**Kick-off: three-phase thyristor bridge module**

Our DC drive needs its own power module: a fully controlled three-phase thyristor bridge that turns mains into adjustable DC for motors and chargers. Buying it in makes us wait on others. Plan for 30,000 a year at a works cost of €20, chips and test included.

**Electrical**
- 400 V lines, ±10%, 50/60 Hz. The drive's snubbers hold transients below 1000 V.
- 90 A DC continuous with the mounting face at 80 °C. Junctions stay below 125 °C.
- Survives 800 A peak for one 10 ms half-wave. Fuses clear the fault.
- Circuit to heat sink: 2.5 kV for one minute.
- At least 4 mm of air between bare terminals, and 10 mm of surface from any terminal to the heat sink or its fixings.

**Fits to**
- Our heat sink: two M5 holes 50 mm apart, 10 mm washers, 5 N m.
- Five cables of 16 to 25 mm² with M5 ring lugs, up to 12 mm wide and 3 mm thick. Screws take 3 N m; allow for 150 N of screwdriver push and 135 N of cable pull.
- Six gate leads with sleeved 2.8 × 0.8 receptacles (IEC 61210), pushed on with up to 53 N.

**Size:** at most 72 × 55 mm, and 38 mm high over the terminals without loose screws. At most 240 g.

**Surroundings:** a locked cabinet, so no finger protection. Storage to −40 °C. Several warm-ups a day for ten years. Outer plastics to V-0. A failed module is swapped, not repaired.

**Means:** we have soldering ovens, dispensing, potting and electrical test. Our suppliers cover moulding, die casting, extrusion, turned parts, milling, presswork, plating, technical ceramics, circuit boards, cable and semiconductors.

## Design

**What the bridge must carry**

The line peak is 440 × 1.414 = 622 V, and transients reach 1000 V, so I buy 1200 V thyristors. I rate the module at 100 A. Each chip then carries 33 A mean and 100/√3 = 58 A rms, and each AC lead 100 × √(2/3) = 82 A rms. The chip is 8.2 mm square, rated 45 A and 1 kA surge. Six of them lose about 280 W.

**1. Six chips between two bolts**

The washers leave 40 mm between them. One row of six chips needs 6 × 8.2 + 5 × 1 = 54 mm. Turned crosswise, it would leave less than 1 mm of the 55 mm width for walls. So I use two rows of three. The upper chips stand on three phase tracks, with their cathodes led to plus. The lower three share the minus track, with their cathodes led to the phases.

**2. Insulate with alumina**

All chips share one ceramic, 35 × 43.6 × 0.63 mm, with 0.3 mm copper on both faces. Tracks keep 1 mm from each other and from the ceramic's edge. Under one chip the alumina costs 0.63 mm/(24 W/mK × 67 mm²) = 0.39 K/W before the heat spreads. I estimate 0.6 K/W from chip to base in all, so 47 W gives 28 K and a junction near 108 °C. Aluminium nitride would run cooler, but the target doesn't need it and the €20 does not favour it.

**3. A copper base, 4 mm thick**

Over an 80 K swing, the ceramic's corner, 28 mm from its centre, slides about 0.022 mm against copper and 0.036 mm against aluminium. The solder has to absorb that, so I choose copper. The plate weighs about 100 g. At 6 mm it would add 51 g and take the 200 g module past 240 g.

The underside is turned convex to R 2500, or 0.125 mm at the bolts. I expect soldering to take out about 0.1 mm, which would leave only 0.025 mm to press the middle on the sink. That rests on a guess, so the radius must be set from measured, soldered plates.

**4. Clips on the chips**

Bond wires would need several bonds per chip. One soldered copper clip, 4.6 × 0.5 mm, does the job in the same oven pass as the chip. The 800 A half-wave carries 3200 A²s, which warms its 2.3 mm² by about 4 K. Gate pulses below 1 A go through a 0.8 × 0.2 mm foil bow.

**5. Five screws on two levels**

Five 12 mm lugs in a row with 4 mm gaps need 76 mm; we have 72. So four poles stand at the corners, 40 × 27.4 mm apart, and AC2 sits in the middle of a deck 5 mm higher. Its lug starts 2 mm above a 3 mm lug on a corner pole.

Fixed studs would need pad, lug, washers and nut above the seat: 28 + 1 + 3 + 2.2 + 4.7 = 38.9 mm even on the low towers. I put M5 nuts under the pads instead. Each pad passes upright through the case and is folded over its nut last. Tightening pulls the nut against the pad, so no plastic is in the clamped stack.

An M5 × 12 screw works with and without a lug. With a 3 mm lug it reaches 12 − 2.2 − 3 − 1 = 5.8 mm below the pad, right through the 4.7 mm nut. With none, it stops about 1 mm short of the bottom of its closed well.

**6. Leads that give**

A straight leg would pass the case's expansion on to its solder foot. Every terminal and gate tab therefore has a bow in soft gel. All five terminals are 1 mm silver-plated copper. The DC legs are 10 mm wide in their slots (10 A/mm²) and the AC feet 7 mm (12 A/mm²). That is dense, but most leads are short, and all are soldered to a cooled substrate. Below its slot each leg widens into a shoulder, 0.7 mm clear of the case, as a backstop.

**7. Soft fill below, hard fill at the blades**

Epoxy throughout would lock the bows. Gel throughout would not hold a blade against 53 N. So gel covers the circuit to 16.5 mm above the sink, and epoxy plugs only the two rows of gate wells. Each blade has 5 mm of its length in epoxy: 53 N/(7.2 × 5 mm²) = 1.5 MPa, plus a keying hole.

The 23 cm³ of gel grows about 2.3 cm³ over 100 K. Its free top rises about 1.5 mm, wetting the ends of the nut holders, and the ends of the leg slots vent the air.

**8. A case that never sees the solder oven**

All leads are soldered before the case goes on, so PBT-GF30 V0 is enough and a dearer high-temperature plastic is not needed. The corner nuts sit in separate holders, because their open seats are where the gel goes in. At 3 N m the epoxy on a holder's two sides carries 3000/(2 × 75 mm² × 6.3 mm) = 3.2 MPa. Brass bushes in the case's ears take the bolt load, so the plastic there does not creep.

**Making 30,000 a year**
- Baseplate: blanked and tumbled, seats milled, underside turned, nickel-plated. Ears keep the bolt slots a plate thickness from the edge.
- Tracks and back foil: blanked oxygen-free copper, placed by a graphite jig and bonded in a furnace.
- Ceramic: tape-cast, fired, ground, and metallised only under the copper.
- Terminals, clips, bows, gate tabs: progressive dies, one thickness each, inside bend radius equal to the thickness.
- Housing and nut holders: two-plate moulds, drafted, with no undercuts. The bushes are inserts in the housing.
- Labels: film cut on a steel rule.
- Bought: chips, ISO 4032 nuts, and a screw with captive washers. One screw set is included; wiring the module takes four more, 16 g together.

**Closing it up**
1. Bond foil and tracks to the ceramic.
2. Solder the ceramic to the base, then chips, clips, bows, terminals and gate tabs, in jigs.
3. Lower the case over the upright pads onto a silicone bead. Its bushes drop into seats in the base.
4. Pour and cure the gel through the towers, then the epoxy through the gate wells.
5. Bond the legs and nut holders, drop in the nuts, and fold the pads.
6. Test, label, and add the screw.

**Against the brief**

| Target | Verdict |
|---|---|
| 400 V lines, 1000 V transients | Met by the 1200 V chip rating; blocking to be tested |
| 90 A at 80 °C, junction below 125 °C | About 108 °C estimated at 100 A; to be tested |
| 800 A, 10 ms | Chips rated 1 kA; module to be tested |
| 2.5 kV to the sink | To be tested |
| 4 mm of air | Met at the terminals: 5.2 mm between gate blades, the closest. Missed by a bare 12 mm lug on AC2, which passes the corner screws at under 3 mm and their lugs at √(1.7² + 2²) = 2.6 mm, and needs a sleeve |
| 10 mm of surface to sink and fixings | Met: over 20 mm from a corner pad down to the washer |
| Heat sink, lugs, receptacles | Met: slots 50 mm apart, five M5 nuts, six 2.8 × 0.8 blades with 8.5 mm free. Tight at the corners, where a round-ended 12 mm lug clears the deck by 0.2 mm; holder and nut play can take 0.18 mm of it, so the moulding tolerance must be worked out |
| 3 N m, 150 N, 135 N, 53 N | Not shown: 3.2 MPa from the torque is not low for epoxy on PBT, though the notch's cheeks back it up; the cable adds 135/(2 × 75) = 0.9 MPa. Bond strength and the deck's bending under 150 N to be worked out, then tested |
| 72 × 55 × 38 mm | Met: 64.6 × 48 × 34.1 mm |
| 240 g | Met: 200 g, or 216 g with all five screws |
| Ten years of warm-ups, −40 °C | Three a day make about 11,000 cycles; solder life to be worked out for these. To be tested |
| V-0 plastics | Met by grade for housing and holders; the label film and the epoxy in the open gate wells to be tested |
| €20 | Not costed, and needs suppliers' prices before release; alumina, PBT, presswork and one strip thickness for all terminals serve it |

**Trade-offs and open points**
- A bolt at 5 N m pulls about 5 kN, or 186 MPa on a bush's 26.9 mm². Soft brass or copper would yield, so bush and baseplate must be specified half-hard, and the plate's hardness checked after soldering. The joint needs a torque test.
- Of the leads, the DC feet see the highest solder stress, an estimated 16 MPa over 80 K. Their fatigue life, and that of the solder under the ceramic, is still to be calculated. Cycling must prove them.
- The AC3 lead crosses 25 mm of the circuit and runs an estimated 8 K above the substrate.
- Under the gel, a clip passes its chip's edge at 0.8 mm and an upper gate bow at 0.5 mm, closer than the tracks. The gel there must be free of bubbles.
- AC2's cable leaves between the corner screws, so its lug barrel must be sleeved. The cable is the drive's, whose designers have yet to agree to this; until then the 4 mm stays missed.

design.py (build123d, millimetres) builds the pieces and their assembly, and ends with product, the parts list, where each made piece names the folder of its shop programs. Its other words: bodies: what moves as one, the first standing still; joins: how the copies of a body hold; joints: a tree, each at 0 in the pose drawn; stops: copies that meet at the end of a range; order: each copy with the way it comes from, and how far; show: about six seconds of the product at work; comes_out: pulls right out; part_of: the larger machine; in_place: wound, tied or threaded where it sits; yearly: how many are made in a year; spec: the ratings, loads, sizes and flows of such a product; tools: tool points with their payload.

FILE: design.py
"""Three-phase thyristor bridge module, 100 A, 1200 V: six chips on a bonded ceramic, potted in a moulded case."""
from math import asin, copysign, degrees, radians, tan

from build123d import *


# Baseplate
BASE_L, BASE_W, BASE_T, BASE_R = 58.4, 48, 4, 3.5
OVER_EARS, EAR_ROOT, EAR_TIP, EAR_R = 64.6, 19, 12.4, 2
BOLT_PITCH, BOLT_L, BOLT_W = 50, 6.3, 5.3  # slots for two M5 bolts (ISO 273, fine) on 10 mm washers (ISO 7089)
RELIEF, RELIEF_L = 0.7, 46  # chamfer under the long edges
CROWN_R = 2500  # the heat-sink face before soldering, which takes 0.1 of its 0.125 out between the bolts and leaves it convex
BUSH_WALL, FLANGE_T, FLANGE_INSET = 1.2, 1, 0.5
BUSH_H, SEAT_DEPTH, SEAT_PLAY = 1.5, 0.4, 0.15  # the bushes stand in seats in the plate, which locate the case, and 0.1 over its flanges

# Housing
DRAFT, INSET = 1.5, 0.2
WALL = 1.5
TOWER_Z, TOWER_R = 28, 1.2
DECK_Z, DECK_L, DECK_BEVEL, DECK_R = 33, 27.6, 2, 1
CHANNEL_X, CHANNEL_W, CHANNEL_R, MOUTH_R = 19.6, 10.4, 0.4, 1.3
NOTCH_W, NOTCH_Z = 12.8, 22.2
WELL_L, WELL_W, WELL_PITCH = 5, 6.4, 6
WELL_DEPTH, WELL_WALL, INNER_R, PLAY = 9.5, 1.2, 0.5, 0.1
THROAT, FUNNEL, FUNNEL_END = (2.2, 4.2), 0.8, 0.3  # the way through a well's floor; how far funnels widen, and a leg's at its ends
SKIRT_Z = 14.5  # the wells' walls and the barrier between AC1 and AC3 reach down into the gel
BARRIER_X, BARRIER_Y, BARRIER_T = 10.5, -6.2, 0.9
BEAD_W, BEAD_H = 0.6, 0.8  # rebate in the rim for the silicone bead
HOLLOW_X, HOLLOW_L = 5.7, 1.3  # under a nut holder

# Power terminals: ISO metric M5 x 0.8, for ring lugs
POLE_X, POLE_Y = 20, 13.7
STRIP_T, PAD_W, PAD_NOSE, LEG_X, PAD_R = 1, 10, 5, 5.4, 0.4
HOLE_L, HOLE_W, PAD_GAP = 6.6, 6, 0.05
HOLE_X = 0.2  # keeps the hole clear of the fold
SHOULDER_W, SHOULDER_GAP = 12.6, 0.7  # below its slot a leg widens, and cannot be pulled out; the gap leaves room for the solder
AC_FOOT_W, AC_FOOT_Y, FOOT_L, DROP_X = 7, -1.5, 5.2, (10.5, 1.3, -10.6)  # AC1, AC2, AC3
DC_HEEL, DC_FOOT_L, DC_LEAN, DC_RUN_Z = -4, 3.5, 35, 15  # the bow leans out under the screw, 3 over the base at the ceramic's edge
RUN_Z, JOG_Z, AC2_JOG_Z, JOG_R = 10, 12, 13, 0.4
DETOUR_W, DETOUR_X = 9, (-9, -1.5)  # the AC3 bar passes the AC2 leg; at 82 A it runs 8 K over the substrate
THREAD, PITCH, NUT_AF, NUT_H, NUT_SINK, NUT_BEVEL = 5, 0.8, 8, 4.7, 5.7, 30  # ISO 4032
POCKET_AF, POCKET_H, POCKET_SLIT, TIP_D, TIP_DEPTH = 8.15, 4.8, 2, 5.8, 5
HEAD_D, HEAD_H, RIM_H, RIM_R, RECESS_W, RECESS_ROOT = 9.5, 3.7, 2.2, 0.7, 1.1, 0.8  # ISO 7045
SCREW_LIFT, RECESS_TURN, SPLIT_TURN = 3, 55, -70
SCREW_L = 12
NECK_D, WASHER_BORE = 4.4, 4.55  # the rolled thread keeps the washers captive (ISO 10644)
WASHER_D, WASHER_T, SPRING_D, SPRING_T, SPRING_H = 10, 1, 8.8, 1.2, 2

# Gate tabs: flat quick-connect 2.8 x 0.8 (IEC 61210)
TAB_W, TAB_T, TAB_Z, TAB_HOLE, TAB_HOLE_DROP, TAB_LEAD = 2.8, 0.8, 33, 1.2, 1.55, 0.6
TAB_BEVEL, TAB_BEVEL_L = 10, 1
BLADE_Z, ANCHOR_Z = 19.5, 21.5  # the blade's lower end and a second hole key it in the resin
TAIL_W, TAIL_Y, TAIL_JOG_Z = 1.2, 19.6, (12.4, 13.6)  # a slender tail with a crank and a bow lies free in the gel
TAB_HEEL, TAB_FOOT_L, TAB_FOOT_W = -4.3, 2, 2.2

# Substrate and chips
CERAMIC_L, CERAMIC_W, CERAMIC_T, FOIL_T, MARGIN, GAP, FOIL_R = 35, 43.6, 0.63, 0.3, 1, 1, 0.4
COLUMNS, COLUMN_W = (12.2, 2.6, -7), 8.6  # AC1, AC2, AC3
PHASE_Y, BUS_Y, LANDING_Y = (-7.4, 11.2), 17, (7, 20.4)  # cooled through the ceramic, the narrowest track warms 1 K at 100 A
GATE_PAD_X = -1.7
CHIP, CHIP_T, CHIP_Y, GATE = 8.2, 0.4, (6.8, -12.7), 2.9  # upper and lower row, corner gate
GATE_D, GROOVE_W, GROOVE_H = 2, 0.3, 0.1
CLIP_W, CLIP_T, CLIP_X, CLIP_ARCH, CLIP_Y = 4.6, 0.5, 0.9, 1, (-3.2, 2, 4.2, 7.5)
CLIP_SLOT_L, CLIP_SLOT_W, CLIP_SLOT_Y = 2.8, 0.8, -0.8
BOW_W, BOW_T, BOW_SPAN, BOW_ARCH, BOW_FOOT, BOW_RAMP = 0.8, 0.2, 10, 2, 1.1, 1.2

# Fills: the gel swells into the air above it; the resin only plugs the two rows of wells, 8.5 under the blades' tips
GEL_Z, RESIN_Z = 16.5, 24.5

# Labels
FILM_T, PAD_WINDOW = 0.2, (12.2, 10.6)
TOP_LABEL, GATE_WINDOW = (22.6, 39.6), (16.6, 6.2)  # webs of 3 for the steel rule
SIDE_LABEL, SIDE_LABEL_R, SIDE_LABEL_Z = (50, 21), 1.5, 16

SLOPE = tan(radians(DRAFT))
CERAMIC_Z = BASE_T + FOIL_T
TRACK_Z = CERAMIC_Z + CERAMIC_T
CHIP_Z = TRACK_Z + FOIL_T
CEILING_Z, BOSS_Z, WELL_Z = NOTCH_Z - WALL, DECK_Z - POCKET_H - WELL_WALL, DECK_Z - WELL_DEPTH
ROW_L = 2 * WELL_PITCH + WELL_L
BUSH_L, BUSH_W = BOLT_L + 2 * BUSH_WALL, BOLT_W + 2 * BUSH_WALL
COPPER_X, COPPER_Y = CERAMIC_L / 2 - MARGIN, CERAMIC_W / 2 - MARGIN
GATE_PAD_W = COPPER_Y - BUS_Y - GAP
GATE_PAD_Y = COPPER_Y - GATE_PAD_W / 2
SLOT_W, SLOT_T = PAD_W + 6 * PLAY, STRIP_T + 3 * PLAY
NOTCH_X = POLE_X - LEG_X + SLOT_T / 2
SPIGOT_R = TIP_D / 2 + WALL
WASHER_Z = TOWER_Z + PAD_GAP + STRIP_T + SCREW_LIFT
NECK_L = WASHER_T + SPRING_H
ON_FLOOR = (Align.CENTER, Align.CENTER, Align.MIN)

BOLTS = [Pos(side * BOLT_PITCH / 2, 0, BASE_T - SEAT_DEPTH) for side in (-1, 1)]
AC1, AC3 = Pos(POLE_X, POLE_Y), Pos(POLE_X, -POLE_Y)
AC2 = Rot(Z=180)
PLUS, MINUS = AC2 * AC3, AC2 * AC1
TOWERS = [PLUS, MINUS, AC1, AC3]
SIDES = [Rot(Z=0), Rot(Z=180)]
GATES = [Rot(Z=90 - 90 * side) * Pos(side * n * WELL_PITCH, POLE_Y) for side in (1, -1) for n in (1, 0, -1)]
CHIPS = [Pos(x, y, CHIP_Z) for y in CHIP_Y for x in COLUMNS]


def bow_place(chip, gate):
    """A bow stands on its chip's gate and points at the free end of its gate pad, under the tab's tail."""
    start, aim = (chip * Pos(-GATE, GATE, CHIP_T)).position, gate.position
    swing = degrees(asin((aim.X - start.X) / BOW_SPAN))
    return Pos(start) * Rot(Z=90 - swing if aim.Y > 0 else swing - 90)


def section(path, t):
    """Side view of a strip of thickness t along a centre line, bent to an inside radius of t."""
    with BuildSketch(Plane.XZ) as side:
        with BuildLine():
            FilletPolyline(*path, radius=1.5 * t)
        trace(line_width=t)
    return side.sketch


def jog(plane, low, high, bar, ends, shoulder=(0, 0)):
    """Outline of a strip that steps from one (middle, width) to another across a bar, which may stand out as a shoulder."""
    edges = [y + side * w / 2 for y, w in (low, high, shoulder) if w for side in (-1, 1)]
    left, right = min(edges), max(edges)
    with BuildSketch(plane) as outline:
        for (y, w), (start, end) in ((low, (ends[0], bar[1])), (((left + right) / 2, right - left), bar), (high, (bar[0], ends[1]))):
            with Locations((y, start)):
                Rectangle(w, end - start, align=(Align.CENTER, Align.MIN))
        if corners := outline.vertices().filter_by_position(Axis.Y, bar[0] - PLAY / 2, bar[1] + PLAY / 2):
            fillet(corners, JOG_R)
    return outline.sketch


def base_corners():
    """The baseplate's outline as (x, y, corner radius)."""
    x = BASE_L / 2
    upper = [(OVER_EARS / 2, EAR_TIP / 2, EAR_R), (x, EAR_ROOT / 2, EAR_R), (x, BASE_W / 2, BASE_R)]
    end = [(x, -y, r) for x, y, r in reversed(upper)] + upper
    return end + [(-x, -y, r) for x, y, r in end]


def base_outline():
    with BuildSketch() as outline:
        with BuildLine():
            FilletPolyline(*[(x, y) for x, y, r in base_corners()], radius=[r for x, y, r in base_corners()], close=True)
        make_face()
    return outline.sketch


def make_baseplate():
    with BuildPart() as plate:
        with BuildSketch():
            add(base_outline())
            with GridLocations(BOLT_PITCH, 0, 2, 1):
                SlotOverall(BOLT_L, BOLT_W, mode=Mode.SUBTRACT)
        extrude(amount=BASE_T)
        with BuildSketch():
            with GridLocations(0, BASE_W + 2 * RELIEF, 1, 2):
                SlotCenterToCenter(RELIEF_L, 4 * RELIEF)
        extrude(amount=1.5 * RELIEF, taper=45, mode=Mode.SUBTRACT)
        with BuildSketch(Plane.XY.offset(BASE_T - SEAT_DEPTH)):
            with GridLocations(BOLT_PITCH, 0, 2, 1):
                SlotOverall(BUSH_L + 2 * SEAT_PLAY, BUSH_W + 2 * SEAT_PLAY)
        extrude(amount=SEAT_DEPTH, mode=Mode.SUBTRACT)
        with BuildSketch(Plane.XZ):
            with BuildLine():
                crown = JernArc((0, 0), (1, 0), CROWN_R, degrees(BASE_W / CROWN_R))
                Polyline(crown @ 1, (BASE_W, BASE_T), (0, BASE_T), (0, 0))
            make_face()
        revolve(axis=Axis.Z, mode=Mode.INTERSECT)
    return plate.part


def make_bush():
    with BuildPart() as bush:
        with BuildSketch():
            SlotOverall(BUSH_L, BUSH_W)
            SlotOverall(BOLT_L, BOLT_W, mode=Mode.SUBTRACT)
        extrude(amount=BUSH_H)
    return bush.part


def case_outline(wall=0):
    """The case at its foot, with a bolt channel at each end; with a wall, its inside."""
    length, width = BASE_L - 2 * (INSET + wall), BASE_W - 2 * (INSET + wall)
    with BuildSketch(Plane.XY.offset(BASE_T)) as outline:
        RectangleRounded(length, width, BASE_R - INSET - wall)
        with GridLocations(BASE_L, 0, 2, 1):
            RectangleRounded(BASE_L - 2 * (CHANNEL_X - wall), CHANNEL_W + 2 * wall, CHANNEL_R + wall, mode=Mode.SUBTRACT)
    return outline.sketch


def towers():
    """The case up to the towers' tops, solid."""
    with BuildPart() as body:
        extrude(case_outline(), TOWER_Z - BASE_T, taper=DRAFT)
        upright = body.edges().filter_by_position(Axis.Z, BASE_T + PLAY, TOWER_Z - PLAY)
        mouths = upright.filter_by_position(Axis.Y, -CHANNEL_W, CHANNEL_W).group_by(Axis.X)
        fillet(mouths[0] + mouths[-1], MOUTH_R)
        fillet(body.edges().group_by(Axis.Z)[-1], TOWER_R)
    return body.part


def deck(wall=0):
    """The raised middle of the case, solid; with a wall, its inside."""
    grow = 2 * (TOWER_Z - BASE_T) * SLOPE
    with BuildPart() as body:
        with BuildSketch(Plane.XY.offset(BASE_T)):
            Rectangle(DECK_L + grow - 2 * wall, BASE_W - 2 * (INSET + wall))
        extrude(amount=DECK_Z - BASE_T - wall, taper=DRAFT)
        chamfer(body.edges().group_by(Axis.Z)[-1], DECK_BEVEL - wall / 2)
        fillet(body.edges().filter_by_position(Axis.Z, BASE_T + PLAY, DECK_Z), DECK_R)
    return body.part


def funnel(z, length, width, end):
    """A lead-in from below for what passes through a wall whose underside is at z."""
    with BuildPart() as lead:
        with BuildSketch(Plane.XY.offset(z)):
            Rectangle(length + 2 * FUNNEL, width + 2 * end)
        with BuildSketch(Plane.XY.offset(z + WELL_WALL)):
            Rectangle(length, width)
        loft()
    return lead.part


def trough():
    # The room inside the skirt under a row of wells, with a throat into each
    with BuildPart() as inside:
        with BuildSketch(Plane.XY.offset(SKIRT_Z)):
            with Locations((0, POLE_Y)):
                RectangleRounded(ROW_L, WELL_W, INNER_R)
        extrude(amount=WELL_Z - WELL_WALL - SKIRT_Z, taper=DRAFT / 2)
        add([gate * funnel(WELL_Z - WELL_WALL, *THROAT, FUNNEL) for gate in GATES[:3]])
    return inside.part


def wells():
    """A row of three gate wells."""
    with BuildPart() as row:
        with BuildSketch(Plane.XY.offset(DECK_Z)):
            with Locations(*GATES[:3]):
                RectangleRounded(WELL_L, WELL_W, INNER_R)
        extrude(amount=-WELL_DEPTH, taper=DRAFT)
    return row.part


def room():
    # The inside of the case, which the mould's core forms
    with BuildPart() as inside:
        extrude(case_outline(WALL), CEILING_Z - BASE_T, taper=DRAFT)
        add(deck(WALL))
        with BuildSketch(Plane.XY.offset(CEILING_Z)):  # under the shelves between the towers
            RectangleRounded(2 * (CHANNEL_X - WALL - PLAY - (CEILING_Z - BASE_T) * SLOPE), 2 * (POLE_Y - NOTCH_W / 2 - WALL), INNER_R)
        extrude(amount=TOWER_Z - WALL - CEILING_Z, taper=DRAFT)
        with BuildSketch(Plane.XY.offset(SKIRT_Z)):  # blocks round the gate wells, and the barrier
            with GridLocations(0, 2 * POLE_Y, 1, 2):
                RectangleRounded(ROW_L + 2 * WELL_WALL, WELL_W + 2 * WELL_WALL, WELL_WALL)
            with Locations((BARRIER_X, BARRIER_Y)):
                Rectangle(CHANNEL_X - BARRIER_X, BARRIER_T, align=(Align.MIN, Align.CENTER))
        extrude(amount=DECK_Z - SKIRT_Z, taper=-DRAFT / 2, mode=Mode.SUBTRACT)
        add([side * trough() for side in SIDES])
        with BuildSketch(Plane.XY.offset(BOSS_Z)):  # boss round the middle nut and its leg
            RegularPolygon(POCKET_AF / 2 + WALL, 6, major_radius=False)
            with Locations((LEG_X - WALL / 2, 0)):
                Rectangle(SLOT_T + 3 * WALL, SLOT_W + 2 * WALL)
        extrude(amount=DECK_Z - BOSS_Z, taper=-DRAFT, mode=Mode.SUBTRACT)
        for z, places in ((CEILING_Z, TOWERS), (BOSS_Z, [AC2])):  # funnels that lead the upright pads into their slots
            add([place * Pos(-LEG_X, 0) * funnel(z, SLOT_T, SLOT_W, FUNNEL_END) for place in places])
        with BuildSketch(Plane.XY.offset(BOSS_Z - TIP_DEPTH)):  # closed well for the screw's tip
            Circle(TIP_D / 2 + WELL_WALL)
        extrude(amount=TIP_DEPTH + WELL_WALL, taper=-DRAFT, mode=Mode.SUBTRACT)
    return inside.part


def bead():
    """The rim's rebate, with all that it surrounds."""
    return extrude(case_outline(WALL - BEAD_W), BEAD_H, taper=DRAFT)


def nut_pocket(top):
    """A hexagon that holds an M5 nut by all six flats; one corner runs out at the terminal's leg."""
    with BuildPart() as pocket:
        with BuildSketch(Plane.XY.offset(top - POCKET_H)):
            RegularPolygon(POCKET_AF / 2, 6, major_radius=False)
            Rectangle(LEG_X, POCKET_SLIT, align=(Align.MAX, Align.CENTER))
        extrude(amount=POCKET_H, taper=-DRAFT / 2)
        with BuildSketch(Plane.XY.offset(top - POCKET_H)):
            Circle(TIP_D / 2)
        extrude(amount=-TIP_DEPTH, taper=DRAFT)
    return pocket.part


def make_housing():
    with BuildPart() as housing:
        add(towers())
        add(deck())
        with BuildSketch(Plane.XY.offset(BASE_T)):  # flanges on the ears
            add(base_outline())
            offset(amount=-FLANGE_INSET)
            with GridLocations(BOLT_PITCH, 0, 2, 1):
                SlotOverall(BUSH_L, BUSH_W, mode=Mode.SUBTRACT)
        extrude(amount=FLANGE_T)
        add(room(), mode=Mode.SUBTRACT)
        add(bead(), mode=Mode.SUBTRACT)
        with BuildSketch(Plane.XY.offset(NOTCH_Z)):  # notches for the nut holders
            with Locations(*TOWERS), Locations((NOTCH_X - POLE_X, 0)):
                Rectangle(BASE_L / 2 - NOTCH_X, NOTCH_W, align=(Align.MIN, Align.CENTER))
        extrude(amount=TOWER_Z - NOTCH_Z, taper=-DRAFT / 2, mode=Mode.SUBTRACT)
        with BuildSketch(Plane.XY.offset(CEILING_Z)):  # slots for the legs; seats for the holders, which the gel is poured through
            with Locations(*TOWERS):
                Circle(SPIGOT_R + PLAY)
                Rectangle(LEG_X, 2 * (SPIGOT_R + PLAY), align=(Align.MAX, Align.CENTER))
                with Locations((-LEG_X, 0)):
                    Rectangle(SLOT_T, SLOT_W)
        extrude(amount=TOWER_Z - CEILING_Z, taper=-DRAFT / 2, mode=Mode.SUBTRACT)
        add([side * wells() for side in SIDES], mode=Mode.SUBTRACT)
        with BuildSketch(Plane.XY.offset(BOSS_Z)):  # slot for the upright AC2 pad
            with Locations((LEG_X, 0)):
                Rectangle(SLOT_T, SLOT_W)
        extrude(amount=DECK_Z - BOSS_Z, taper=-DRAFT / 2, mode=Mode.SUBTRACT)
        fulcrum = housing.edges().filter_by(Axis.Y).group_by(Axis.Z)[-1].filter_by_position(Axis.X, LEG_X - SLOT_T, LEG_X)
        fillet(fulcrum, STRIP_T)  # the pad is folded over it
        add(AC2 * nut_pocket(DECK_Z), mode=Mode.SUBTRACT)
    return housing.part


def holder_core():
    # The hollow under a nut holder's outer end
    with BuildPart() as hollow:
        with BuildSketch(Plane.XY.offset(NOTCH_Z)):
            with Locations((HOLLOW_X, 0)):
                RectangleRounded(HOLLOW_L, NOTCH_W - 2 * WELL_WALL, INNER_R, align=(Align.MIN, Align.CENTER))
        extrude(amount=TOWER_Z - NOTCH_Z - WALL, taper=DRAFT)
    return hollow.part


def make_nut_holder():
    """Bonded into a tower's notch, whose cheeks take the torque and whose seat takes its spigot; the folded pad shuts it in."""
    with BuildPart() as holder:
        with BuildSketch(Plane.XY.offset(NOTCH_Z)):
            with Locations((NOTCH_X - POLE_X + PLAY, 0)):
                Rectangle(BASE_L / 2 - NOTCH_X, NOTCH_W - 2 * PLAY, align=(Align.MIN, Align.CENTER))
        extrude(amount=TOWER_Z - NOTCH_Z, taper=DRAFT / 2)
        add(AC1.inverse() * towers(), mode=Mode.INTERSECT)
        fillet(holder.edges().filter_by(Axis.Y).group_by(Axis.Z)[-1].sort_by(Axis.X)[0], STRIP_T)  # the pad is folded over it
        with BuildSketch(Plane.XY.offset(NOTCH_Z)):  # spigot, with a closed well for the screw's tip
            Circle(SPIGOT_R)
        extrude(amount=TOWER_Z - POCKET_H - TIP_DEPTH - WELL_WALL - NOTCH_Z, taper=DRAFT)
        add(nut_pocket(TOWER_Z), mode=Mode.SUBTRACT)
        add(holder_core(), mode=Mode.SUBTRACT)
    return holder.part


def expansion_bow(leg, heel, foot_l=FOOT_L, t=STRIP_T):
    """Centre line from an upright leg, out and back, to the toe of a solder foot."""
    foot = CHIP_Z + t / 2
    return [(leg, RUN_Z), (heel, RUN_Z), (heel, foot), (heel + copysign(foot_l, leg - heel), foot)]


def terminal_path(seat, bow):
    """Centre line of a terminal about its screw: pad, leg, expansion bow and foot."""
    pad = seat + PAD_GAP + STRIP_T / 2
    return [(PAD_NOSE, pad), (-LEG_X, pad), *bow]


FOOT_Z = CHIP_Z + STRIP_T / 2
DC_KNEE_Z = FOOT_Z - DC_HEEL / tan(radians(DC_LEAN))
DC_PATH = terminal_path(TOWER_Z, [(-LEG_X, DC_RUN_Z), (0, DC_RUN_Z), (0, DC_KNEE_Z), (DC_HEEL, FOOT_Z), (DC_HEEL - DC_FOOT_L, FOOT_Z)])
AC1_PATH = terminal_path(TOWER_Z, expansion_bow(-LEG_X, DROP_X[0] - POLE_X))
AC2_PATH = terminal_path(DECK_Z, expansion_bow(-LEG_X, -DROP_X[1]))
AC3_PATH = terminal_path(TOWER_Z, expansion_bow(-LEG_X, DROP_X[2] - POLE_X))


def terminal(path, foot, run=None, jog_z=JOG_Z, roof=CEILING_Z):
    """A bent strip, trimmed to the outlines of its leg, its level run and its foot; run and foot are (middle, width)."""
    knee, pad, run = RUN_Z + 1.5 * STRIP_T, path[0][1], run or foot
    with BuildPart() as strip:
        extrude(jog(Plane.YZ, run, (0, PAD_W), (jog_z, roof - SHOULDER_GAP), (knee, pad + STRIP_T), (0, SHOULDER_W)), 2 * LEG_X, both=True)
        extrude(jog(Plane((0, 0, knee), (0, 1, 0), (0, 0, -1)), foot, run, [x - POLE_X for x in DETOUR_X], (-BASE_L, LEG_X)), 3 * STRIP_T)
        with Locations((0, foot[0])):
            Box(2 * BASE_L, foot[1], knee - 3 * STRIP_T, align=ON_FLOOR)
        extrude(section(path, STRIP_T), BASE_W, both=True, mode=Mode.INTERSECT)
        fillet(strip.edges().filter_by(Axis.Z).group_by(Axis.X)[-1], PAD_R)
        with BuildSketch(Plane.XY.offset(pad)):
            with Locations((HOLE_X, 0)):
                SlotOverall(HOLE_L, HOLE_W)
        extrude(amount=STRIP_T, both=True, mode=Mode.SUBTRACT)
    return strip.part


def make_dc_terminal():
    return terminal(DC_PATH, (0, SHOULDER_W))


def make_ac1_terminal():
    return terminal(AC1_PATH, (AC_FOOT_Y - POLE_Y, AC_FOOT_W))


def make_ac2_terminal():
    return terminal(AC2_PATH, (-AC_FOOT_Y, AC_FOOT_W), jog_z=AC2_JOG_Z, roof=BOSS_Z)


def make_ac3_terminal():
    return terminal(AC3_PATH, (POLE_Y + AC_FOOT_Y, AC_FOOT_W), run=((SHOULDER_W - DETOUR_W) / 2, DETOUR_W))


TAB_PATH = [(0, TAB_Z), *expansion_bow(0, TAB_HEEL, 1.5 * TAB_T + TAB_FOOT_L, TAB_T)]


def gate_tab_blank():
    """The gate tab before its tip is bevelled."""
    with BuildPart() as tab:
        extrude(jog(Plane.YZ, (TAIL_Y - POLE_Y, TAIL_W), (0, TAIL_W), TAIL_JOG_Z, (0, TAB_Z)), WELL_PITCH, both=True)
        with Locations((0, 0, BLADE_Z)):
            Box(WELL_PITCH, TAB_W, TAB_Z, align=ON_FLOOR)
        with Locations((TAB_HEEL + 1.5 * TAB_T, TAIL_Y - POLE_Y, CHIP_Z)):
            Box(WELL_PITCH, TAB_FOOT_W, 4 * TAB_T, align=(Align.MIN, Align.CENTER, Align.CENTER))
        extrude(section(TAB_PATH, TAB_T), BASE_W, both=True, mode=Mode.INTERSECT)
        chamfer(tab.edges().filter_by(Axis.X).group_by(Axis.Z)[-1], TAB_LEAD)
        with Locations(Plane.YZ), Locations((0, TAB_Z - TAB_HOLE_DROP), (0, ANCHOR_Z)):
            Cylinder(TAB_HOLE / 2, 2 * TAB_T, mode=Mode.SUBTRACT)
    return tab.part


def make_gate_tab():
    face, tip = TAB_T / 2, TAB_T / 2 - TAB_BEVEL_L * tan(radians(TAB_BEVEL))
    with BuildPart() as tab:
        add(gate_tab_blank())
        with BuildSketch(Plane.XZ):  # opens the receptacle's springs
            Polygon((face, TAB_Z - TAB_BEVEL_L), (face, TAB_Z), (tip, TAB_Z), align=None)
            mirror(about=Plane.YZ)
        extrude(amount=TAB_W, both=True, mode=Mode.SUBTRACT)
    return tab.part


def arch(t, start, rise, fall, end, height, ramp):
    """Centre line of a bridge from a chip's top, over its edge, down to a track."""
    top, low = t / 2 + height, t / 2 - CHIP_T
    return [(start, t / 2), (rise, t / 2), (rise + ramp, top), (fall, top), (fall + ramp * (top - low) / height, low), (end, low)]


CLIP_PATH = arch(CLIP_T, *CLIP_Y, CLIP_ARCH, CLIP_ARCH)
BOW_FALL = BOW_SPAN - BOW_FOOT / 2 - BOW_RAMP * (1 + CHIP_T / BOW_ARCH)
BOW_PATH = arch(BOW_T, -BOW_FOOT / 2, BOW_FOOT / 2, BOW_FALL, BOW_SPAN + BOW_FOOT / 2, BOW_ARCH, BOW_RAMP)


def make_cathode_clip():
    with BuildPart() as clip:
        extrude(section(CLIP_PATH, CLIP_T), CLIP_W / 2, both=True)
        with BuildSketch():  # eases the stress on the chip
            with Locations((CLIP_SLOT_Y, 0)):
                SlotOverall(CLIP_SLOT_L, CLIP_SLOT_W)
        extrude(amount=CLIP_T, mode=Mode.SUBTRACT)
    return clip.part


def make_gate_bow():
    with BuildPart() as bow:
        extrude(section(BOW_PATH, BOW_T), BOW_W / 2, both=True)
    return bow.part


def make_chip():
    with BuildPart() as chip:
        Box(CHIP, CHIP, CHIP_T - GROOVE_H, align=ON_FLOOR)
        with BuildSketch():  # cathode and gate, parted by a glassed groove
            Rectangle(CHIP - 2 * GROOVE_W, CHIP - 2 * GROOVE_W)
            with Locations((-GATE, GATE)):
                Circle(GATE_D / 2 + GROOVE_W, mode=Mode.SUBTRACT)
                Circle(GATE_D / 2)
        extrude(amount=CHIP_T)
    return chip.part


def make_ceramic():
    with BuildPart() as ceramic:
        with BuildSketch():
            RectangleRounded(CERAMIC_L, CERAMIC_W, MARGIN)
        extrude(amount=CERAMIC_T)
    return ceramic.part


def box_corners(x0, x1, y0, y1):
    return [(x0, y0), (x1, y0), (x1, y1), (x0, y1)]


# The trade etches the tracks out of one bonded foil; here each is blanked, and a pocket of a graphite jig places it for bonding
LANDING_X = COLUMNS[-1] - COLUMN_W / 2 - GAP
BACK_FOIL = box_corners(-COPPER_X, COPPER_X, -COPPER_Y, COPPER_Y)
PHASE_TRACK = box_corners(-COLUMN_W / 2, COLUMN_W / 2, *PHASE_Y)
GATE_PAD = box_corners((GAP - WELL_PITCH) / 2, (WELL_PITCH - GAP) / 2, -GATE_PAD_W / 2, GATE_PAD_W / 2)
PLUS_TRACK = [(-COPPER_X, LANDING_Y[0]), (LANDING_X, LANDING_Y[0]), (LANDING_X, PHASE_Y[1] + GAP), (COPPER_X, PHASE_Y[1] + GAP),
              (COPPER_X, BUS_Y), (LANDING_X, BUS_Y), (LANDING_X, LANDING_Y[1]), (-COPPER_X, LANDING_Y[1])]
MINUS_TRACK = [(-COPPER_X, -LANDING_Y[1]), (LANDING_X, -LANDING_Y[1]), (LANDING_X, -BUS_Y), (COPPER_X, -BUS_Y),
               (COPPER_X, PHASE_Y[0] - GAP), (LANDING_X, PHASE_Y[0] - GAP), (LANDING_X, -LANDING_Y[0]), (-COPPER_X, -LANDING_Y[0])]


def foil(corners):
    with BuildPart() as copper:
        with BuildSketch() as outline:
            Polygon(*corners, align=None)
            fillet(outline.vertices(), FOIL_R)
        extrude(amount=FOIL_T)
    return copper.part


def make_back_foil():
    return foil(BACK_FOIL)


def make_plus_track():
    return foil(PLUS_TRACK)


def make_minus_track():
    return foil(MINUS_TRACK)


def make_phase_track():
    return foil(PHASE_TRACK)


def make_gate_pad():
    return foil(GATE_PAD)


def make_top_label():
    with BuildPart() as label:
        with BuildSketch():
            Rectangle(*TOP_LABEL)
            with GridLocations(0, 2 * POLE_Y, 1, 2):
                Rectangle(*GATE_WINDOW, mode=Mode.SUBTRACT)
            Rectangle(*PAD_WINDOW, mode=Mode.SUBTRACT)
        extrude(amount=FILM_T)
    return label.part


def make_side_label():
    with BuildPart() as label:
        with BuildSketch():
            RectangleRounded(*SIDE_LABEL, SIDE_LABEL_R)
        extrude(amount=FILM_T)
    return label.part


def make_nut():
    slope = tan(radians(NUT_BEVEL))
    face = [(THREAD / 2, (NUT_SINK - THREAD) / 2 * slope), (NUT_SINK / 2, 0), (NUT_AF / 2 - PLAY, 0), (NUT_AF / 2 - PLAY + 1, slope)]
    with BuildPart() as nut:
        with BuildSketch():
            RegularPolygon(NUT_AF / 2, 6, major_radius=False)
        extrude(amount=NUT_H)
        with BuildSketch(Plane.XZ):  # bore, countersinks and bevelled corners
            Polygon(*face, *[(r, NUT_H - z) for r, z in reversed(face)], align=None)
        revolve(axis=Axis.Z, mode=Mode.INTERSECT)
    return nut.part


def make_screw():
    with BuildPart() as screw:
        with BuildSketch(Plane.XZ) as side:
            with BuildLine():
                Polyline((0, HEAD_H), (0, -SCREW_L), (NECK_D / 2, -SCREW_L), (THREAD / 2, PITCH / 2 - SCREW_L), (THREAD / 2, -NECK_L),
                         (NECK_D / 2, -NECK_L), (NECK_D / 2, 0), (HEAD_D / 2, 0), (HEAD_D / 2, RIM_H))
                TangentArc((0, HEAD_H), (HEAD_D / 2, RIM_H), tangent=(1, 0))
            make_face()
            fillet(side.vertices().group_by(Axis.X)[-1], RIM_R)
        revolve(axis=Axis.Z)
        for turn in (0, 90):  # cross recess H2
            with BuildSketch(Plane.XZ.rotated((0, 0, RECESS_TURN + turn))):
                Polygon((-THREAD / 2, HEAD_H), (-RECESS_ROOT, RECESS_ROOT), (RECESS_ROOT, RECESS_ROOT), (THREAD / 2, HEAD_H), align=None)
            extrude(amount=RECESS_W / 2, both=True, mode=Mode.SUBTRACT)
    return screw.part


def make_washer():
    with BuildPart() as washer:
        Cylinder(WASHER_D / 2, WASHER_T, align=ON_FLOOR)
        Hole(WASHER_BORE / 2)
    return washer.part


def make_spring_washer():
    turns, radius = 0.97, (SPRING_D + WASHER_BORE) / 4
    with BuildPart() as washer:
        with BuildLine():
            Helix((SPRING_H - SPRING_T) / turns, SPRING_H - SPRING_T, radius)
        with BuildSketch(Plane.XZ):
            with Locations((radius, SPRING_T / 2)):
                Rectangle((SPRING_D - WASHER_BORE) / 2, SPRING_T)
        sweep(is_frenet=True)
    return washer.part


def circuit():
    """Every copy of what stands on the baseplate inside the case, by piece."""
    tracks = Pos(Z=TRACK_Z)
    rows = {"Back foil": (make_back_foil, [Pos(Z=BASE_T)]),
            "Ceramic": (make_ceramic, [Pos(Z=CERAMIC_Z)]),
            "Plus track": (make_plus_track, [tracks]),
            "Minus track": (make_minus_track, [tracks]),
            "Phase track": (make_phase_track, [tracks * Pos(x, 0) for x in COLUMNS]),
            "Gate pad": (make_gate_pad, [tracks * gate * Pos(GATE_PAD_X, GATE_PAD_Y - POLE_Y) for gate in GATES]),
            "Thyristor chip": (make_chip, CHIPS),
            "Cathode clip": (make_cathode_clip, [chip * Pos(CLIP_X, 0, CHIP_T) * Rot(Z=90) for chip in CHIPS]),
            "Gate bow": (make_gate_bow, list(map(bow_place, CHIPS, GATES))),
            "Gate tab": (make_gate_tab, GATES),
            "DC terminal": (make_dc_terminal, [PLUS, MINUS]),
            "AC1 terminal": (make_ac1_terminal, [AC1]),
            "AC2 terminal": (make_ac2_terminal, [AC2]),
            "AC3 terminal": (make_ac3_terminal, [AC3])}
    return {name: [place * piece for piece in [make()] for place in places] for name, (make, places) in rows.items()}


def make_gel():
    with BuildPart() as gel:
        add(room())
        split(bisect_by=Plane.XY.offset(GEL_Z), keep=Keep.BOTTOM)
        add([copy for copies in circuit().values() for copy in copies], mode=Mode.SUBTRACT)
    return gel.solids().sort_by(SortBy.VOLUME)[-1]


def make_resin():
    """Cast on the gel inside a skirt and up through the throats, so that it grips the wells' floors from both sides."""
    tab = make_gate_tab()
    with BuildPart() as resin:
        add([trough(), wells()])
        split(bisect_by=Plane.XY.offset(GEL_Z))
        split(bisect_by=Plane.XY.offset(RESIN_Z), keep=Keep.BOTTOM)
        add([gate * tab for gate in GATES[:3]], mode=Mode.SUBTRACT)
    return resin.part


if __name__ == "__main__":
    inside, bush, resin, holder, nut, side_label = circuit(), make_bush(), make_resin(), make_nut_holder(), make_nut(), make_side_label()
    wall = Pos(0, INSET - BASE_W / 2 + (SIDE_LABEL_Z - BASE_T) * SLOPE, SIDE_LABEL_Z) * Rot(X=90 - DRAFT)
    assembly = Compound(children=[
        Location() * make_baseplate(),  # Baseplate-1
        *inside["Back foil"],  # Back foil
        *inside["Ceramic"],  # Ceramic
        *inside["Plus track"],  # Plus track
        *inside["Minus track"],  # Minus track
        *inside["Phase track"],  # Phase track
        *inside["Gate pad"],  # Gate pad
        *inside["Thyristor chip"],  # Thyristor chip
        *inside["Cathode clip"],  # Cathode clip
        *inside["Gate bow"],  # Gate bow
        *inside["Gate tab"],  # Gate tab
        *inside["DC terminal"],  # DC terminal
        *inside["AC1 terminal"],  # AC1 terminal
        *inside["AC2 terminal"],  # AC2 terminal
        *inside["AC3 terminal"],  # AC3 terminal
        Location() * make_housing(),  # Housing-1
        *[place * bush for place in BOLTS],  # Bush
        Location() * make_gel(),  # Gel-1
        *[side * resin for side in SIDES],  # Resin
        *[place * holder for place in TOWERS],  # Nut holder
        *[place * Pos(Z=TOWER_Z - POCKET_H) * nut for place in TOWERS],  # Nut
        Pos(Z=DECK_Z - POCKET_H) * nut,  # Nut-5
        Pos(Z=DECK_Z) * make_top_label(),  # Top label-1
        *[side * wall * side_label for side in SIDES],  # Side label
        PLUS * Pos(Z=WASHER_Z) * make_washer(),  # Washer-1
        PLUS * Pos(Z=WASHER_Z + WASHER_T) * Rot(Z=SPLIT_TURN) * make_spring_washer(),  # Spring washer-1
        PLUS * Pos(Z=WASHER_Z + WASHER_T + SPRING_H) * make_screw(),  # Screw-1
    ])


def copies(piece, count):
    return [f"{piece}-{n + 1}" for n in range(count)]


def made(piece, material, finish, **more):
    return {piece: {"folder": piece.lower().replace(" ", "_"), "material": material, "finish": finish, **more}}


def lower(*names, travel=40):
    return {"put": list(names), "from": [0, 0, 1], "travel": travel}


CREAM, SILVER = "#f1f1d8 plastic", "#77726a silver"  # the plating darkens in air
PHASES, GATE_PADS = copies("Phase track", 3), copies("Gate pad", 6)
TRACKS = ["Plus track-1", "Minus track-1", *PHASES, *GATE_PADS]
THYRISTORS, CLIPS, BOWS, TABS = (copies(piece, 6) for piece in ("Thyristor chip", "Cathode clip", "Gate bow", "Gate tab"))
TERMINALS = [*copies("DC terminal", 2), "AC1 terminal-1", "AC2 terminal-1", "AC3 terminal-1"]
HOLDERS, NUTS, BUSHES, PLUGS = copies("Nut holder", 4), copies("Nut", 5), copies("Bush", 2), copies("Resin", 2)
SOLDERED = [("Back foil-1", "Baseplate-1"),
            *zip(THYRISTORS, PHASES + 3 * ["Minus track-1"]),  # anodes
            *zip(CLIPS, THYRISTORS), *zip(CLIPS, 3 * ["Plus track-1"] + PHASES),  # cathodes
            *zip(BOWS, THYRISTORS), *zip(BOWS, GATE_PADS), *zip(TABS, GATE_PADS),  # gates
            *zip(TERMINALS, TRACKS)]
SCREW_SET = {"bought": f"pan head screw M{THREAD} x {SCREW_L} with captive spring and flat washers", "material": "steel", "finish": "zinc steel"}
CLAMPED, UNDONE = -360 * SCREW_LIFT / PITCH, 360 * (TOWER_Z - WASHER_Z - NECK_L + SCREW_L) / PITCH

product = {
    "name": "Three-phase thyristor bridge rectifier module",
    "yearly": 30000,
    "part_of": "DC drive",
    "pieces": {
        **made("Baseplate", "copper ETP", "nickel"),
        **made("Back foil", "copper OFHC", "copper"),
        **made("Ceramic", "ceramic Al2O3", "white"),
        **made("Plus track", "copper OFHC", "copper"),
        **made("Minus track", "copper OFHC", "copper"),
        **made("Phase track", "copper OFHC", "copper"),
        **made("Gate pad", "copper OFHC", "copper"),
        **made("Cathode clip", "copper ETP", "copper"),
        **made("Gate bow", "copper ETP", "copper"),
        **made("Gate tab", "brass C260", "tin"),
        **made("DC terminal", "copper ETP", SILVER, set=True),
        **made("AC1 terminal", "copper ETP", SILVER, set=True),
        **made("AC2 terminal", "copper ETP", SILVER, set=True),
        **made("AC3 terminal", "copper ETP", SILVER, set=True),
        **made("Housing", "PBT-GF30 V0", CREAM),
        **made("Nut holder", "PBT-GF30 V0", CREAM),
        **made("Bush", "brass C260", "nickel"),
        **made("Gel", "silicone gel", "clear"),
        **made("Resin", "cast epoxy", "#7a4a14 plastic"),
        **made("Top label", "polyester film", "white plastic"),
        **made("Side label", "polyester film", "#e9e2bf plastic"),
        "Thyristor chip": {"bought": f"thyristor chip {CHIP} x {CHIP}, 1200 V 45 A, 1 kA surge, 46 W, corner gate, solderable", "material": "crystal silicon", "finish": "dark grey", "grams": 0.06},
        "Nut": {"bought": "ISO4032 M5", "material": "steel", "finish": "#b9a04e zinc steel"},  # yellow-passivated
        "Screw": {**SCREW_SET, "grams": 3, "threads": [{"male": True, "d": THREAD, "pitch": PITCH, "from": [0, 0, -NECK_L], "to": [0, 0, -SCREW_L]}]},
        "Washer": {**SCREW_SET, "grams": 0.5},
        "Spring washer": {**SCREW_SET, "grams": 0.4}},
    "bodies": {"module": [], "screw": ["Screw-1", "Spring washer-1", "Washer-1"]},
    "joins": [*[[name, "Ceramic-1", "braze"] for name in ["Back foil-1", *TRACKS]],
              *[[a, b, "solder"] for a, b in SOLDERED],
              *[[name, "Housing-1", "overmould"] for name in BUSHES],
              ["Housing-1", "Baseplate-1", "glue"],
              ["Gel-1", "Ceramic-1", "glue"],  # both fills are cast and cling to all that they wet
              *[[PLUGS[n // 3], tab, "glue"] for n, tab in enumerate(TABS)], *[[name, "Housing-1", "glue"] for name in PLUGS],
              *[[name, "Housing-1", "glue"] for name in TERMINALS + HOLDERS],  # epoxy on the slots' and notches' faces; the slots' ends stay open and vent the case
              *[[name, "Housing-1", "glue"] for name in ["Top label-1", *copies("Side label", 2)]]],  # self-adhesive
    "joints": [{"name": "clamp", "type": "screw", "on": "module", "moves": "screw", "at": [-POLE_X, POLE_Y, TOWER_Z], "axis": [0, 0, 1],
                "pitch": PITCH, "range": [CLAMPED, UNDONE], "comes_out": True}],
    "stops": [{"joint": "clamp", "at": CLAMPED, "between": ["Washer-1", "DC terminal-1"]}],
    "order": [{"group": "substrate", "steps": [{"put": ["Back foil-1"]}, lower("Ceramic-1"), lower(*TRACKS)]},
              {"group": "case", "steps": [{"put": BUSHES}, lower("Housing-1")]},  # the housing is moulded round its bushes
              {"put": ["Baseplate-1"]}, lower("@substrate"), lower(*THYRISTORS), lower(*CLIPS), lower(*BOWS),
              lower(*TERMINALS), lower(*TABS), lower("@case", travel=50),  # over the pads, which still stand upright
              {"put": ["Gel-1"], "in_place": "poured"}, {"put": PLUGS, "in_place": "poured"},
              lower(*HOLDERS), lower(*NUTS),  # once the epoxy has cured, the five pads are folded down
              lower("Top label-1"),
              *[{"put": [name], "from": [0, side, 0], "travel": 10} for name, side in zip(copies("Side label", 2), (-1, 1))],
              lower("Screw-1", "Spring washer-1", "Washer-1", travel=15)],
    "show": [{"move": {"clamp": CLAMPED}, "seconds": 3}, {"move": {"clamp": 0}, "seconds": 3}],
    # Fuses, snubbers and firing board are the drive's; the base is earthed through its two bolts and the heat sink
    "spec": {"size": [OVER_EARS, BASE_W, None], "volts": 400, "amps": 100, "hz": 50, "ka": 1, "watts_lost": 280, "cooling": "heat sink", "ip": 0, "celsius": [-40, 125], "grams": 200,
             "loads": [{"on": "Gate tab-2", "newtons": 53, "way": [0, 0, -1]},  # pushing a receptacle on
                       {"on": "Nut-3", "newtons": 150, "way": [0, 0, -1]},  # leaning on the screwdriver
                       {"on": "Nut-5", "newtons": 150, "way": [0, 0, -1]},
                       {"on": "Nut-4", "newtons": 135, "way": [1, 0, 0]}],  # a 25 mm2 cable pulls on pad and nut together
             "mates": [["Baseplate-1", f"holes {BOLT_PITCH}"], *[[name, "M5"] for name in NUTS], *[[name, "tab 2.8 x 0.8"] for name in TABS]],
             "swap": {"pull": [0, 0, 1], "grip": "Housing-1", "release": "two M5 bolts", "live": False, "tools": True}},
}
